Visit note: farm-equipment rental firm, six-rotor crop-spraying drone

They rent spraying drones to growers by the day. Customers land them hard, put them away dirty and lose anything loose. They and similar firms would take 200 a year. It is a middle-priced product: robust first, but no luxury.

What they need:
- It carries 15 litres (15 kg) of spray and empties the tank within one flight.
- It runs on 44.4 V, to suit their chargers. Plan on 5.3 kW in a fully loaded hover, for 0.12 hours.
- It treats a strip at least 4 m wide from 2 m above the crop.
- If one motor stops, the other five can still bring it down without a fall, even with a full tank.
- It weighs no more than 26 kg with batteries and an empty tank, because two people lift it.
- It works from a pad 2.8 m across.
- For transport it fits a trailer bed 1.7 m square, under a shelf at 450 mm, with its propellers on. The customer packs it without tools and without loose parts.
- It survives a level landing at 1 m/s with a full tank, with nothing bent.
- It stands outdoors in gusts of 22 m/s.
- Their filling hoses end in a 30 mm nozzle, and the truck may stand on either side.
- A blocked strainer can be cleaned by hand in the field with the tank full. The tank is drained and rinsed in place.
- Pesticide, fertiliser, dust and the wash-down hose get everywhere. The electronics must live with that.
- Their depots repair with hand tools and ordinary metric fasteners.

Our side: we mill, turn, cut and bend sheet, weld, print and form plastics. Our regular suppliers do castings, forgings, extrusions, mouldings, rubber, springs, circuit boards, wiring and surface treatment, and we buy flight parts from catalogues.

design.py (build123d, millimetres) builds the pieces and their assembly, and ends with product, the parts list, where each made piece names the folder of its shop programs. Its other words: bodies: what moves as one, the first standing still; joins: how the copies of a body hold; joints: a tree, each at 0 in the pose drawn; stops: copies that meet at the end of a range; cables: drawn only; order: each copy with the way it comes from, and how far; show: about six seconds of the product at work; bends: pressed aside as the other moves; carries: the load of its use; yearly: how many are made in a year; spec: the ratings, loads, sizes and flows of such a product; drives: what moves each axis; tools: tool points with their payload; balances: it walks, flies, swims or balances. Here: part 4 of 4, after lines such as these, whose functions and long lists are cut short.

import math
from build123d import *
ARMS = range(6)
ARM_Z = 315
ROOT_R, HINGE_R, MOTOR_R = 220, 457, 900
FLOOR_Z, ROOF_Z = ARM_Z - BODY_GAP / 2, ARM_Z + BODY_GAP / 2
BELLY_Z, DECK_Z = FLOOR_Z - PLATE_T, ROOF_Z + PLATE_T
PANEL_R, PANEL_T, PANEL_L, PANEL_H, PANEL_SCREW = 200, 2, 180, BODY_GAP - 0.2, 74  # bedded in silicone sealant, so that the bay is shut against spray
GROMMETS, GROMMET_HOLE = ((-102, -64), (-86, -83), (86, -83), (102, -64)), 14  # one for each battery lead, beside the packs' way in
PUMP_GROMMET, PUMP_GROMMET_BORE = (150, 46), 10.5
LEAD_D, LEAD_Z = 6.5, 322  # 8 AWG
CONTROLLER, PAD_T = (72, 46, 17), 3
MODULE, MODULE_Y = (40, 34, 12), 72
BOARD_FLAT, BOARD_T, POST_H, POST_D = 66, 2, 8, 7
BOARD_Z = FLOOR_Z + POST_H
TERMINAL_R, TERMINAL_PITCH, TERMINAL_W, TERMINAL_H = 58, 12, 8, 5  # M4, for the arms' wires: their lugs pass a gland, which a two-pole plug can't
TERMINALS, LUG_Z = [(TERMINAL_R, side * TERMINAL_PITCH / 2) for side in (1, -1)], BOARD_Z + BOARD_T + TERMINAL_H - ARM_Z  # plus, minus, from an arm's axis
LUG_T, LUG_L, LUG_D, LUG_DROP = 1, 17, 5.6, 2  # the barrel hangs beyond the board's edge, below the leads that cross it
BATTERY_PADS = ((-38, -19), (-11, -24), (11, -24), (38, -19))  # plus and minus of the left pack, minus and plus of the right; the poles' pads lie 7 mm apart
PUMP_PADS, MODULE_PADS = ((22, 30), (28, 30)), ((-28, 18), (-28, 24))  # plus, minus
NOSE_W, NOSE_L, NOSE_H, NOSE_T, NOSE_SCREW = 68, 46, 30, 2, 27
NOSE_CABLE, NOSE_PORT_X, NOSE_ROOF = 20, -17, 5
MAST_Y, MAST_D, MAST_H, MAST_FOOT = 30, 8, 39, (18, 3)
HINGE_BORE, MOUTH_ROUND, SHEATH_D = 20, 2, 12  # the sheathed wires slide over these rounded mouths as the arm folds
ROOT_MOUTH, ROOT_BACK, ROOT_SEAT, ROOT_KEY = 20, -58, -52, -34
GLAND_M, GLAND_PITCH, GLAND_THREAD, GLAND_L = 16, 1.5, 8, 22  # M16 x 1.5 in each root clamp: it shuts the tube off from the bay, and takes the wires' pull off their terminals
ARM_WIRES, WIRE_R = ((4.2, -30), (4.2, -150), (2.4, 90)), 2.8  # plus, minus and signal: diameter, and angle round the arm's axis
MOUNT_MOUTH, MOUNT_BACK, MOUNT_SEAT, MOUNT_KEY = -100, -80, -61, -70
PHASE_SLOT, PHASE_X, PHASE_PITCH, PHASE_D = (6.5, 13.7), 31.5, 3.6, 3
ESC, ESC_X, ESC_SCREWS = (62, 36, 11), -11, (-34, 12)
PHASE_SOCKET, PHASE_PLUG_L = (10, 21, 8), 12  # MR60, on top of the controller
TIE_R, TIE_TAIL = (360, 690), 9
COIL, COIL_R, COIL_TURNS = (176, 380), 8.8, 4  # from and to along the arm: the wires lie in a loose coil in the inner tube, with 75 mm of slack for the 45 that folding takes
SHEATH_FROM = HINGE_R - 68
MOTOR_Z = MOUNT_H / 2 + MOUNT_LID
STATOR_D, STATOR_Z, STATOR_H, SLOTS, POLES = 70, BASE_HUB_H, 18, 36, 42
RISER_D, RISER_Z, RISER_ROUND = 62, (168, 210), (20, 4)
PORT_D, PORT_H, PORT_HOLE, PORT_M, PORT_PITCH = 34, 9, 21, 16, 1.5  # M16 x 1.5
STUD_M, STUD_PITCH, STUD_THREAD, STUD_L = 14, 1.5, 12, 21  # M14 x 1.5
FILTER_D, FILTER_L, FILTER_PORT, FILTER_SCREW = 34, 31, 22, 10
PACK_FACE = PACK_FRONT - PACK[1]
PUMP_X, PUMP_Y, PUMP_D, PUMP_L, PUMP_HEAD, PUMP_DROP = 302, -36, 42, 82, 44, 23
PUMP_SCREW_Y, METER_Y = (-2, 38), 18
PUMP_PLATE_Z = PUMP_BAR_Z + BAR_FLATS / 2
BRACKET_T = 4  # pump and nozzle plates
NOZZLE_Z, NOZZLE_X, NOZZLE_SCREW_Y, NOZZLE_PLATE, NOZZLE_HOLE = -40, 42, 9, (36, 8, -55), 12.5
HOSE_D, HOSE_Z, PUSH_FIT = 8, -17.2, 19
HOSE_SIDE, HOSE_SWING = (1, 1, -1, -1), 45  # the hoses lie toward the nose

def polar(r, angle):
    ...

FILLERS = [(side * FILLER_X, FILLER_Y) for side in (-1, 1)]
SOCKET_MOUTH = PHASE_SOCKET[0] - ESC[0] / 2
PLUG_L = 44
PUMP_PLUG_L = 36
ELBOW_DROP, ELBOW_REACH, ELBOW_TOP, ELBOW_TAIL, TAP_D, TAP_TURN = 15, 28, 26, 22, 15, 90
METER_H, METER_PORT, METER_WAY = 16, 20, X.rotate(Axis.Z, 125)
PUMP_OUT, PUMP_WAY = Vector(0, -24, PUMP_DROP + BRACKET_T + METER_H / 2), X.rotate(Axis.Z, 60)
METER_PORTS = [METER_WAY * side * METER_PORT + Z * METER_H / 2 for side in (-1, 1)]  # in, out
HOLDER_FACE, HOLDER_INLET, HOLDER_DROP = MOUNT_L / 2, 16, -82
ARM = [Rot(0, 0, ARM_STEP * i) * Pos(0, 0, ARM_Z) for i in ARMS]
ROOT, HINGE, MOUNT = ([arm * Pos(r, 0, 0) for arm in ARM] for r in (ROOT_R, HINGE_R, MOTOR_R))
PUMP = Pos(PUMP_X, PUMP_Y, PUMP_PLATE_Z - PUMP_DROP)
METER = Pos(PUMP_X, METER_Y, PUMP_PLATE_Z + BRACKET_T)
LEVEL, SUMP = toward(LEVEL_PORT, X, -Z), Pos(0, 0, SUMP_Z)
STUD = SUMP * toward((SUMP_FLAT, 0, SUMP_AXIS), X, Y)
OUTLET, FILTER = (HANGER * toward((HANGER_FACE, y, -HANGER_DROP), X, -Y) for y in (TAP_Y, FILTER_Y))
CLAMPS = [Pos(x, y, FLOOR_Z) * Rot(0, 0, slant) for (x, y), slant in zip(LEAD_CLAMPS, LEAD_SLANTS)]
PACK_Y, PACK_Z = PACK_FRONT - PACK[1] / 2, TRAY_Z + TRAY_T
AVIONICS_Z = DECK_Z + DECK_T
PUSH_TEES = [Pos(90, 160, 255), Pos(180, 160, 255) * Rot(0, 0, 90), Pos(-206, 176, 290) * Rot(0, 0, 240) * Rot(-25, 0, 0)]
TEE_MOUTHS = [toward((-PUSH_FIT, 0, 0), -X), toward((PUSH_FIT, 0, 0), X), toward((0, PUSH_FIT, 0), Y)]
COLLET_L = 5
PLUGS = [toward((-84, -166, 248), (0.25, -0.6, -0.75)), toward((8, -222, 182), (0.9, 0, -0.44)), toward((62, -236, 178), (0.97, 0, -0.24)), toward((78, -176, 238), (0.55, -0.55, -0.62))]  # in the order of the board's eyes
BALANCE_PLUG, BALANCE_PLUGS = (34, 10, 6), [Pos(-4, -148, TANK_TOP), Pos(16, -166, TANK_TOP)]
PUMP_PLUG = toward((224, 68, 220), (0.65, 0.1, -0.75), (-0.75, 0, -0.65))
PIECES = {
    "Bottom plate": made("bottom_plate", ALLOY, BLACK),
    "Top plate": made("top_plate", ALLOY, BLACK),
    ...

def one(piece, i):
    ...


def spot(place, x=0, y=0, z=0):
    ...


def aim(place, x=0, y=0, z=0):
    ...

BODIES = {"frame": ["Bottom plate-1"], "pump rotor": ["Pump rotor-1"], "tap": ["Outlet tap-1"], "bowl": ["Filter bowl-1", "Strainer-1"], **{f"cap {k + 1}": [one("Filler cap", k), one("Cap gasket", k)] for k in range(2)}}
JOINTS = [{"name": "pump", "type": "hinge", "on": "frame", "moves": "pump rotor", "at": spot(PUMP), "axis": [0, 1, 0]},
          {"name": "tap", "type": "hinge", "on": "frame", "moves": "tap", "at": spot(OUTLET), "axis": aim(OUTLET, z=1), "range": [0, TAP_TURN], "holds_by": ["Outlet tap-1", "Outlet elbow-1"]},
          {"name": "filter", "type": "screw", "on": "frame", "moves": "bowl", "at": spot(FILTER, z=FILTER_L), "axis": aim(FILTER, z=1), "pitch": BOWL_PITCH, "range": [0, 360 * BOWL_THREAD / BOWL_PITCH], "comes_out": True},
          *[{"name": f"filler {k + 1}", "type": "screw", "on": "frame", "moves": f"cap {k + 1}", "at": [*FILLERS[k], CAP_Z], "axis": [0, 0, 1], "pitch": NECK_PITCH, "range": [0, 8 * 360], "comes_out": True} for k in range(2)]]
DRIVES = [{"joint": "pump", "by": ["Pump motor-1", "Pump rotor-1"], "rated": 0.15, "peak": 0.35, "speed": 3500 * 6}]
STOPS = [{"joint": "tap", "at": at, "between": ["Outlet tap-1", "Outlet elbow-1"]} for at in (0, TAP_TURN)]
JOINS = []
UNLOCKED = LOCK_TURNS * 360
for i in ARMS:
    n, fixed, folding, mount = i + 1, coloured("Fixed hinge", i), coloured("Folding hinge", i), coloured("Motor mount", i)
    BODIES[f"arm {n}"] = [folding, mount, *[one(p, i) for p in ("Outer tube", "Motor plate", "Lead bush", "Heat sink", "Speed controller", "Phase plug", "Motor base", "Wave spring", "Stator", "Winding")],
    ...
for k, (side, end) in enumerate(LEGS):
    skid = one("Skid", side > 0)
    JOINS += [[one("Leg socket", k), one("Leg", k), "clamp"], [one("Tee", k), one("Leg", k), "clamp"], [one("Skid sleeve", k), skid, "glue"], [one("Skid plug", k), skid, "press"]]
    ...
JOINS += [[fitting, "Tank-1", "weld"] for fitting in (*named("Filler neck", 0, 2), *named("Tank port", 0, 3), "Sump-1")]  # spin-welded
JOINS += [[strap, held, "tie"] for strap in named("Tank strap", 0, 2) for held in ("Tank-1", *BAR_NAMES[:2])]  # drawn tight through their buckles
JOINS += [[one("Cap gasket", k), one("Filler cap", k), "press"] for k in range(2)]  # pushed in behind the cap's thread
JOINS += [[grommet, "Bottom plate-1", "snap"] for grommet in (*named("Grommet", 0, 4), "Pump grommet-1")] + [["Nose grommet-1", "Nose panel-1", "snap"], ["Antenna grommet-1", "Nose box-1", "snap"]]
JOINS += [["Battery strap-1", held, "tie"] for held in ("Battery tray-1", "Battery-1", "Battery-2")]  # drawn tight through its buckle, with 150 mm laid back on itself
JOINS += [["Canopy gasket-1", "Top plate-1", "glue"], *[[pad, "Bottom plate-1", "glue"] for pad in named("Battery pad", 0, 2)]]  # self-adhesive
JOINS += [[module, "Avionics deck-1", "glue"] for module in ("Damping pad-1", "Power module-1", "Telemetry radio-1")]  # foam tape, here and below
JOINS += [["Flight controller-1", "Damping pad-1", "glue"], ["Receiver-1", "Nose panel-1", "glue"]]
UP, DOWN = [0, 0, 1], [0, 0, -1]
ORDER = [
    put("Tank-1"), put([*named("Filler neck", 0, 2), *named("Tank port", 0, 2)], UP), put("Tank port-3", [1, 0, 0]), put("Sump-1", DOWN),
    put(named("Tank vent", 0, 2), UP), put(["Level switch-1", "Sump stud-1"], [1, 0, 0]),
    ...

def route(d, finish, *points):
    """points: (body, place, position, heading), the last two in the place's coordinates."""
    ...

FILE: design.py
def fixed_run(*points, place=Location()):
    return [("frame", place, at, heading) for at, heading in points]


PLUS, MINUS, SIGNAL, HOSE = "red plastic", "black rubber", "grey rubber", "clear"
AHEAD, BACK, LEFT, RIGHT, RISE, FALL = (0, 1, 0), (0, -1, 0), (-1, 0, 0), (1, 0, 0), (0, 0, 1), (0, 0, -1)
BOARD_TOP, PORT_Z, PORT_X = BOARD_Z + BOARD_T, AVIONICS_Z + PAD_T + 7, CONTROLLER[0] / 2
ESC_IN, ESC_OUT = MOTOR_R + ESC_X - ESC[0] / 2, ESC_X + SOCKET_MOUTH + PHASE_PLUG_L
SIGNAL_PORTS = ((1, 0), (1, 6), (-1, 0), (-1, -6), (-1, -12), (1, -6))  # side and y of each arm's plug on the flight controller


def along_arm(i, y, z):
    """From the inner tube across the hinge to the motor's box."""
    return [*[("frame", ARM[i], (r, y, z), RIGHT) for r in (SHEATH_FROM, HINGE_R - 30)], *[(f"arm {i + 1}", ARM[i], (r, y, z), RIGHT) for r in (HINGE_R + 30, MOTOR_R + MOUNT_SEAT)]]


def through_arm(i, angle):
    """Through the gland at that angle round the arm's axis, round the coil of slack, then inside the sheath to the speed controller."""
    (y, z), count, back = polar(WIRE_R, angle), 4 * COIL_TURNS, ROOT_R + ROOT_BACK
    step, points = (COIL[1] - COIL[0]) / count, [((r, y, z), RIGHT) for r in (back - GLAND_L, back + GLAND_THREAD)]
    for k in range(1, count):
        r = WIRE_R + (COIL_R - WIRE_R) * min(k / 3, (count - k) / 3, 1)
        points.append(((COIL[0] + k * step, *polar(r, angle + 90 * k)), (step, *polar(r * math.pi / 2, angle + 90 * k + 90))))
    return [*fixed_run(*points, place=ARM[i]), *along_arm(i, y, z), (f"arm {i + 1}", ARM[i], (ESC_IN, y, z - 2), RIGHT)]


def arm_hose(i):
    """Tied under the nose side of the arm; between its ties it hangs free under the hinge, and slides there as the arm folds."""
    arm, side = f"arm {i + 1}", HOSE_SIDE[i]
    y, z = polar(-HOSE_Z, side * HOSE_SWING - 90)
    inner, outer = ([(body, ARM[i], (r + dx, y, z), RIGHT) for dx in (-6, 6)] for body, r in zip(("frame", arm), TIE_R))
    loop = [("frame", ARM[i], (HINGE_R - 62, side * 17, -18), (1, side * 0.4, -0.35)), (arm, ARM[i], (HINGE_R + 160, side * 22, -22), (1, -side * 0.25, 0.2))]
    if side < 0:  # clear of the pivot's nut
        loop.insert(1, ("frame", ARM[i], (HINGE_R - 10, -38, -31), RIGHT))
    return [*inner, *loop, *outer, (arm, MOUNT[i], (-100, side * 20, -25), (1, 0, -0.15)), (arm, MOUNT[i], (HOLDER_INLET, 0, NOZZLE_Z), RIGHT)]


def tee_port(k, mouth, way):
    return "frame", PUSH_TEES[k] * TEE_MOUTHS[mouth], (0, 0, COLLET_L), (0, 0, way)


def plug_end(k, far, way):
    return "frame", PLUGS[k], (0, 0, PLUG_L * far), (0, 0, way)


def down_grommet(at, dx=0, dy=0):
    return [((at[0] + dx, at[1] + dy, FLOOR_Z + 1), FALL), ((at[0] + dx, at[1] + dy, BELLY_Z - 2), FALL)]


def battery_lead(k):
    """From its eye in the board through its clamp and grommet."""
    along = aim(CLAMPS[k], y=-1)
    return [((*BATTERY_PADS[k], BOARD_TOP), (*along[:2], 1.5)), *[(spot(CLAMPS[k], 0, y, LEAD_Z - FLOOR_Z), along) for y in (26, -8)], *down_grommet(GROMMETS[k])]


PACK_LEADS = PACK_Z + 62
PUMP_END = (PUMP_X, PUMP_Y + PUMP_L, PUMP_PLATE_Z - PUMP_DROP)
PUMP_CORES = ((PLUS, 2.6, 2.4, 2), (MINUS, 2.6, 2.4, -2), (SIGNAL, 2.4, -0.6, 0))  # finish, diameter, and place in the bundle


def to_pump_plug(dx, dy):
    return [*fixed_run(*down_grommet(PUMP_GROMMET, dx, dy), ((192 + dx, 60 + dy, 252), (1, 0.2, -0.9))), ("frame", PUMP_PLUG, (-dx, dy, 0), RISE)]


def to_pump(dx, dy):
    return [("frame", PUMP_PLUG, (-dx, dy, PUMP_PLUG_L), RISE),
            *fixed_run(((278 + dx, 78 + dy, 154), (0.6, 0.1, -1)), ((PUMP_X + dx, PUMP_END[1] + 26 + dy, PUMP_END[2] + 10 - dy), (0.3, -0.7, -0.7)), ((PUMP_X + dx, PUMP_END[1], PUMP_END[2] - dy), BACK))]


def off_deck(side, y, z=ROOF_Z - 5):
    """From a plug of the flight controller over the deck's edge and down through the hatch."""
    return [((side * PORT_X, y, PORT_Z), (side, 0, 0)), ((side * 60, 1.5 * y, DECK_Z + 3), (side * 0.6, 0.02 * y, -1))]


# Rails:
#   44.4 V, 120 A in a full hover, 360 A for a second or two: Battery 1 and 2 side by side. Each gives 60 A (180 A peak) through its own red and black 200 A plugs and 8 AWG leads to the power board (J1, J10).
#     Both halves on a pack are sockets, and red and black are keyed apart: a pack can't be shorted on itself or plugged in reversed, and fits either side. Pulling the plugs stops every drive.
#     The battery leads have no fuse or cut-off, which would drop the aircraft: the controller lands it on low voltage, and the charger watches cells and thermistor through the balance plugs.
#   44.4 V, 20 A each in the hover, 60 A at most: power board J2 to J7 (M4 terminals, with red and black marks printed beside them), each behind its own 80 A fuse, 12 AWG through a gland, a coil of slack and a sheath in each arm to its speed controller; three 14 AWG phase leads from an MR60 plug to its winding.
#   44.4 V, 2.5 A: power board J8 behind a 5 A fuse in a holder, through a sealed plug to the pump.
#   5 V, 3 A: the power module, fed from J9 behind a 2 A fuse in a holder, to the flight controller, and through its plugs to the receiver, telemetry radio, antenna, lamp, meter and level switch.
# Signals, each a cable of three or four cores from the flight controller: M1 to M6 to the speed controllers, PUMP, FLOW, LEVEL, GPS, RC, LINK and LED.
# The motors have no brake or encoder. Disarming by radio stops rotors and pump.
CABLES = [
    route(LEAD_D, PLUS, *fixed_run(*battery_lead(0), ((-102, -88, 271), BACK), ((-96, -132, 269), (0.25, -1, -0.15))), plug_end(0, 0, 1)),
    route(LEAD_D, PLUS, plug_end(0, 1, 1), *fixed_run(((-42, -216, 194), (1, -0.1, 0)), ((-16, -192, 226), (0.1, 0.7, 1)), ((-22, -146, 260), (-0.1, 1, 0.25)), ((-24, PACK_FACE, PACK_LEADS), AHEAD))),
    route(LEAD_D, MINUS, *fixed_run(*battery_lead(1), ((-83, -107, 270), (0.2, -1, -0.1)), ((-73, -142, 246), (0.25, -0.8, -1)), ((-54, -176, 208), (0.8, -0.7, -0.45)), ((-22, -204, 200), (1, -0.9, -0.4))), plug_end(1, 0, 1)),
    route(LEAD_D, MINUS, plug_end(1, 1, 1), *fixed_run(((82, -214, 180), (0.1, 0.3, 1)), ((52, -196, 212), (-1, 0.4, 0.3)), ((2, -164, 234), (-0.6, 0.9, 0.7)), ((-9, PACK_FACE, PACK_LEADS), AHEAD))),
    route(LEAD_D, MINUS, *fixed_run(*battery_lead(2), ((83, -107, 270), (-0.2, -1, -0.1)), ((70, -146, 248), (-0.45, -1, -0.8)), ((42, -204, 208), (-0.25, -1, -0.75))), plug_end(2, 0, 1)),
    route(LEAD_D, MINUS, plug_end(2, 1, 1), *fixed_run(((134, -232, 190), (0, 0.2, 1)), ((98, -220, 220), (-1, 0.3, 0.15)), ((32, -172, 240), (-0.6, 1, 0.55)), ((24, PACK_FACE, PACK_LEADS), AHEAD))),
    route(LEAD_D, PLUS, *fixed_run(*battery_lead(3), ((102, -88, 271), BACK), ((78, -138, 270), (-0.5, -1, -0.3))), plug_end(3, 0, 1)),
    route(LEAD_D, PLUS, plug_end(3, 1, 1), *fixed_run(((102, -240, 182), (-0.8, -0.6, -0.2)), ((56, -228, 208), (-0.5, 0.6, 0.8)), ((42, -166, 260), (-0.1, 1, 0.3)), ((40, PACK_FACE, PACK_LEADS), AHEAD))),
    *[route(4, SIGNAL, *fixed_run(((x, PACK_FACE, PACK_LEADS - 20), BACK)), ("frame", plug, (0, 0, BALANCE_PLUG[2]), FALL)) for x, plug in zip((-9, 16), BALANCE_PLUGS)],
    *[route(size, finish, *fixed_run(((*pad, BOARD_TOP), RISE), ((pad[0] + 14, pad[1] + 4 + dy, 319), RIGHT), ((132, 46 + dy, 318), RIGHT)), *to_pump_plug(dx, dy))
      for pad, (finish, size, dx, dy) in zip(PUMP_PADS, PUMP_CORES)],
    route(2.4, SIGNAL, *fixed_run(*off_deck(1, 12), ((90, 30, 316), (1, 0.4, -0.3)), ((132, 46, 313), (1, 0, -0.1))), *to_pump_plug(*PUMP_CORES[2][2:])),
    *[route(size, finish, *to_pump(dx, dy)) for finish, size, dx, dy in PUMP_CORES],
    route(2.4, SIGNAL, *fixed_run(*off_deck(1, -12), ((90, -8, 322), (1, 0.6, 0)), ((112, 22, 320), (0.8, 1, -0.4)), ((132, 42, 311), (1, 0.1, -0.3)), *down_grommet(PUMP_GROMMET, -2.6, -2.8), ((196, 28, 252), (1, -0.1, -0.8)), ((290, 34, 172), (0.5, 0, -1)), ((PUMP_X - 4, METER_Y + 12, PUMP_PLATE_Z + BRACKET_T + METER_H), FALL))),
    route(2.4, SIGNAL, *fixed_run(*off_deck(1, 18), ((92, 46, 322), (1, 0.2, -0.2)), ((132, 50, 311), (1, 0, -0.3)), *down_grommet(PUMP_GROMMET, -2.6, 2.8), ((186, 54, 252), (0.6, 0, -1)), ((200, 44, 170), (0.1, -0.2, -1)), ((208, 14, 116), (0, -0.4, -1))), ("frame", LEVEL, (0, 0, PORT_H + 8), FALL)),
    *[route(2.2, finish, *fixed_run(((*pad, BOARD_TOP), RISE), ((-38 + dy, 6, 320), (-0.6, -1, 0)), ((-54 + dy, -26, 324), (-0.2, -1, 0.4)), ((-52 + dy, -56, 341), (0.2, -1, 0.2)), ((-MODULE[0] / 2, -MODULE_Y + 2 * dy, AVIONICS_Z + 6), RIGHT)))
      for finish, pad, dy in ((PLUS, MODULE_PADS[0], -2), (MINUS, MODULE_PADS[1], 2))],
    route(3, SIGNAL, *fixed_run(((MODULE[0] / 2, -MODULE_Y, AVIONICS_Z + 6), RIGHT), ((56, -44, PORT_Z), AHEAD), ((PORT_X, -18, PORT_Z), LEFT))),
    route(2.4, SIGNAL, *fixed_run(((-MODULE[0] / 2, MODULE_Y, AVIONICS_Z + 6), LEFT), ((-54, 44, PORT_Z + 3), BACK), ((-PORT_X, 18, PORT_Z), RIGHT))),
    route(2.4, SIGNAL, *fixed_run(*off_deck(-1, -18), ((-64, -56, 329), (0.2, -1, -0.1)), ((-38, -100, 322), (0.6, -1, -0.1)), ((-12, -152, 319), (0.5, -1, -0.1)), ((0, -190, ARM_Z), BACK), ((0, -PANEL_R - PANEL_T, ARM_Z), BACK))),
    route(2.4, SIGNAL, *fixed_run(*off_deck(-1, 6), ((-68, 50, 322), (0.3, 1, -0.1)), ((-30, 96, 320), (0.8, 1, -0.05)), ((17, 160, ARM_Z), AHEAD), ((17, PANEL_R + 1, ARM_Z - 1.6), AHEAD), ((10, PANEL_R + 10, ARM_Z - 1.6), LEFT))),
    route(3, MINUS, *fixed_run(*off_deck(-1, 12), ((-46, 58, 321), (0.9, 1, 0)), ((17, 160, ARM_Z + 4), AHEAD), ((17, PANEL_R - 4, ARM_Z + 1.3), AHEAD), ((17, PANEL_R + 6, ARM_Z + 1.3), AHEAD), ((19, PANEL_R + 22, ARM_Z), AHEAD), ((NOSE_CABLE, PANEL_R + PANEL_T + MAST_Y, ARM_Z + 9), RISE),
                               ((NOSE_CABLE, PANEL_R + PANEL_T + MAST_Y, ARM_Z + 18), RISE), ((10, PANEL_R + PANEL_T + MAST_Y, ARM_Z + NOSE_H / 2 + MAST_H + 3), RISE))),
    route(12, HOSE, ("frame", STUD, (0, 0, STUD_L), RISE), *fixed_run(((106, -22, 51), RIGHT)), ("frame", OUTLET, (0, 0, -ELBOW_TAIL), RISE)),  # its bow lets the legs spread in a landing
    route(12, HOSE, ("frame", OUTLET, (ELBOW_REACH, 0, ELBOW_DROP), RIGHT), ("frame", FILTER, (-FILTER_PORT, 0, ELBOW_DROP), RIGHT)),
    route(12, HOSE, ("frame", FILTER, (FILTER_PORT, 0, ELBOW_DROP), RIGHT), *fixed_run(((226, -108, 62), (0, -1, 0.25)), ((264, -146, 86), (1, 0, 0.45))), ("frame", PUMP, (0, -PUMP_HEAD - 8, 0), AHEAD)),
    route(HOSE_D, HOSE, ("frame", PUMP, PUMP_OUT + PUMP_WAY * METER_PORT, PUMP_WAY), ("frame", METER, METER_PORTS[0], METER_WAY)),
    route(HOSE_D, HOSE, ("frame", METER, METER_PORTS[1], METER_WAY), *fixed_run(((260, 80, 146), (-0.5, 1, 0.3)), ((226, 166, 200), (-0.5, 1, 0.6)), ((140, 228, 246), (-1, 0, 0.2))), tee_port(0, 2, -1)),
    route(HOSE_D, HOSE, tee_port(0, 1, 1), tee_port(1, 2, -1)),
    route(HOSE_D, HOSE, tee_port(0, 0, 1), *fixed_run(((-80, 140, 262), (-1, -0.1, 0.05))), tee_port(2, 2, -1)),
    route(HOSE_D, HOSE, tee_port(1, 0, 1), *fixed_run(((250, 44, 282), (1, -0.7, 0.3))), *arm_hose(0)),
    route(HOSE_D, HOSE, tee_port(1, 1, 1), *fixed_run(((162, 252, 286), (-0.15, 1, 0.35))), *arm_hose(1)),
    route(HOSE_D, HOSE, tee_port(2, 0, 1), *fixed_run(((-164, 246, 286), (0.1, 1, 0.15))), *arm_hose(2)),
    route(HOSE_D, HOSE, tee_port(2, 1, 1), *fixed_run(((-280, 64, 292), (-1, -1, 0.1))), *arm_hose(3)),
]
for i in ARMS:
    side, y = SIGNAL_PORTS[i]
    CABLES += [route(size, finish, ("frame", ARM[i], (TERMINAL_R + LUG_L, pole * TERMINAL_PITCH / 2, LUG_Z - LUG_DROP), RIGHT), ("frame", ARM[i], (114, pole * 9, -2), RIGHT), *through_arm(i, angle))
               for finish, pole, (size, angle) in zip((PLUS, MINUS), (1, -1), ARM_WIRES)]
    CABLES += [route(ARM_WIRES[2][0], SIGNAL, *fixed_run(*off_deck(side, y)), ("frame", ARM[i], (104, 0, 8), (1, 0, -0.15)), *through_arm(i, ARM_WIRES[2][1]))]
    CABLES += [route(SHEATH_D, MINUS, *along_arm(i, 0, 0))]  # a stiff braided sheath, tied at the motor's box: it keeps the wires off the hinge's edges, and pushes their slack back into the coil
    CABLES += [route(PHASE_D, finish, *[(f"arm {i + 1}", MOUNT[i], (x, k * PHASE_PITCH, z), heading) for x, z, heading in ((ESC_OUT, 4, RIGHT), (PHASE_X - 10, 2, RIGHT), (PHASE_X, 12, RISE), (PHASE_X, MOTOR_Z + STATOR_Z - 2.5, RISE))])
               for k, finish in ((-1, "yellow rubber"), (0, "blue rubber"), (1, "orange rubber"))]

ALL_ROTORS = [f"rotor {i + 1}" for i in ARMS]
product = {
    "name": "Six-rotor crop sprayer, 15 litres",
    "yearly": 200,
    "pieces": PIECES,
    "bodies": BODIES,
    "joins": JOINS,
    "joints": JOINTS,
    "stops": STOPS,
    "bends": [[one("Lock spring", i), one("Lock screw", i)] for i in ARMS],
    "drives": DRIVES,
    "tools": [{"on": "Tank-1", "at": [0, 0, 140], "payload_kg": 15}],
    "balances": True,  # it flies
    "carries": [{"on": ["Tank-1"], "newtons": 150}],
    "cables": CABLES,
    "order": ORDER,
    "show": [
        {"move": {f"lock {i + 1}": UNLOCKED for i in ARMS}, "seconds": 0.5},
        {"move": {f"fold {i + 1}": 60 for i in ARMS}, "seconds": 1},
        {"move": {f"fold {i + 1}": 0 for i in ARMS}, "seconds": 1},
        {"move": {f"lock {i + 1}": 0 for i in ARMS}, "seconds": 0.5},
        {"move": {name: 360 for name in ALL_ROTORS}, "seconds": 1},
        {"move": {**{name: 720 for name in ALL_ROTORS}, "pump": 720}, "seconds": 1, "steady": True},
    ],
    "spec": {
        "grams": 21000,
        "volts": 44.4,
        "watts": 5300,
        "run_hours": 0.12,
        "loads": [{"on": "Motor base-1", "newtons": 120, "way": UP},  # full thrust; the six arms are alike
                  {"in": "Canopy-1", "bar": 0.003}],  # a rain cover: it bears only the wind, at 22 m/s
        "flows": [{"of": "water", "bar": 0, "in": [*FILLERS[0], RISER_Z[1] + 5], "out": spot(OUTLET, ELBOW_REACH - 3, 0, ELBOW_DROP), "open": {"tap": 0}, "shut": {"tap": TAP_TURN}, "bore": 6}],
    },
}
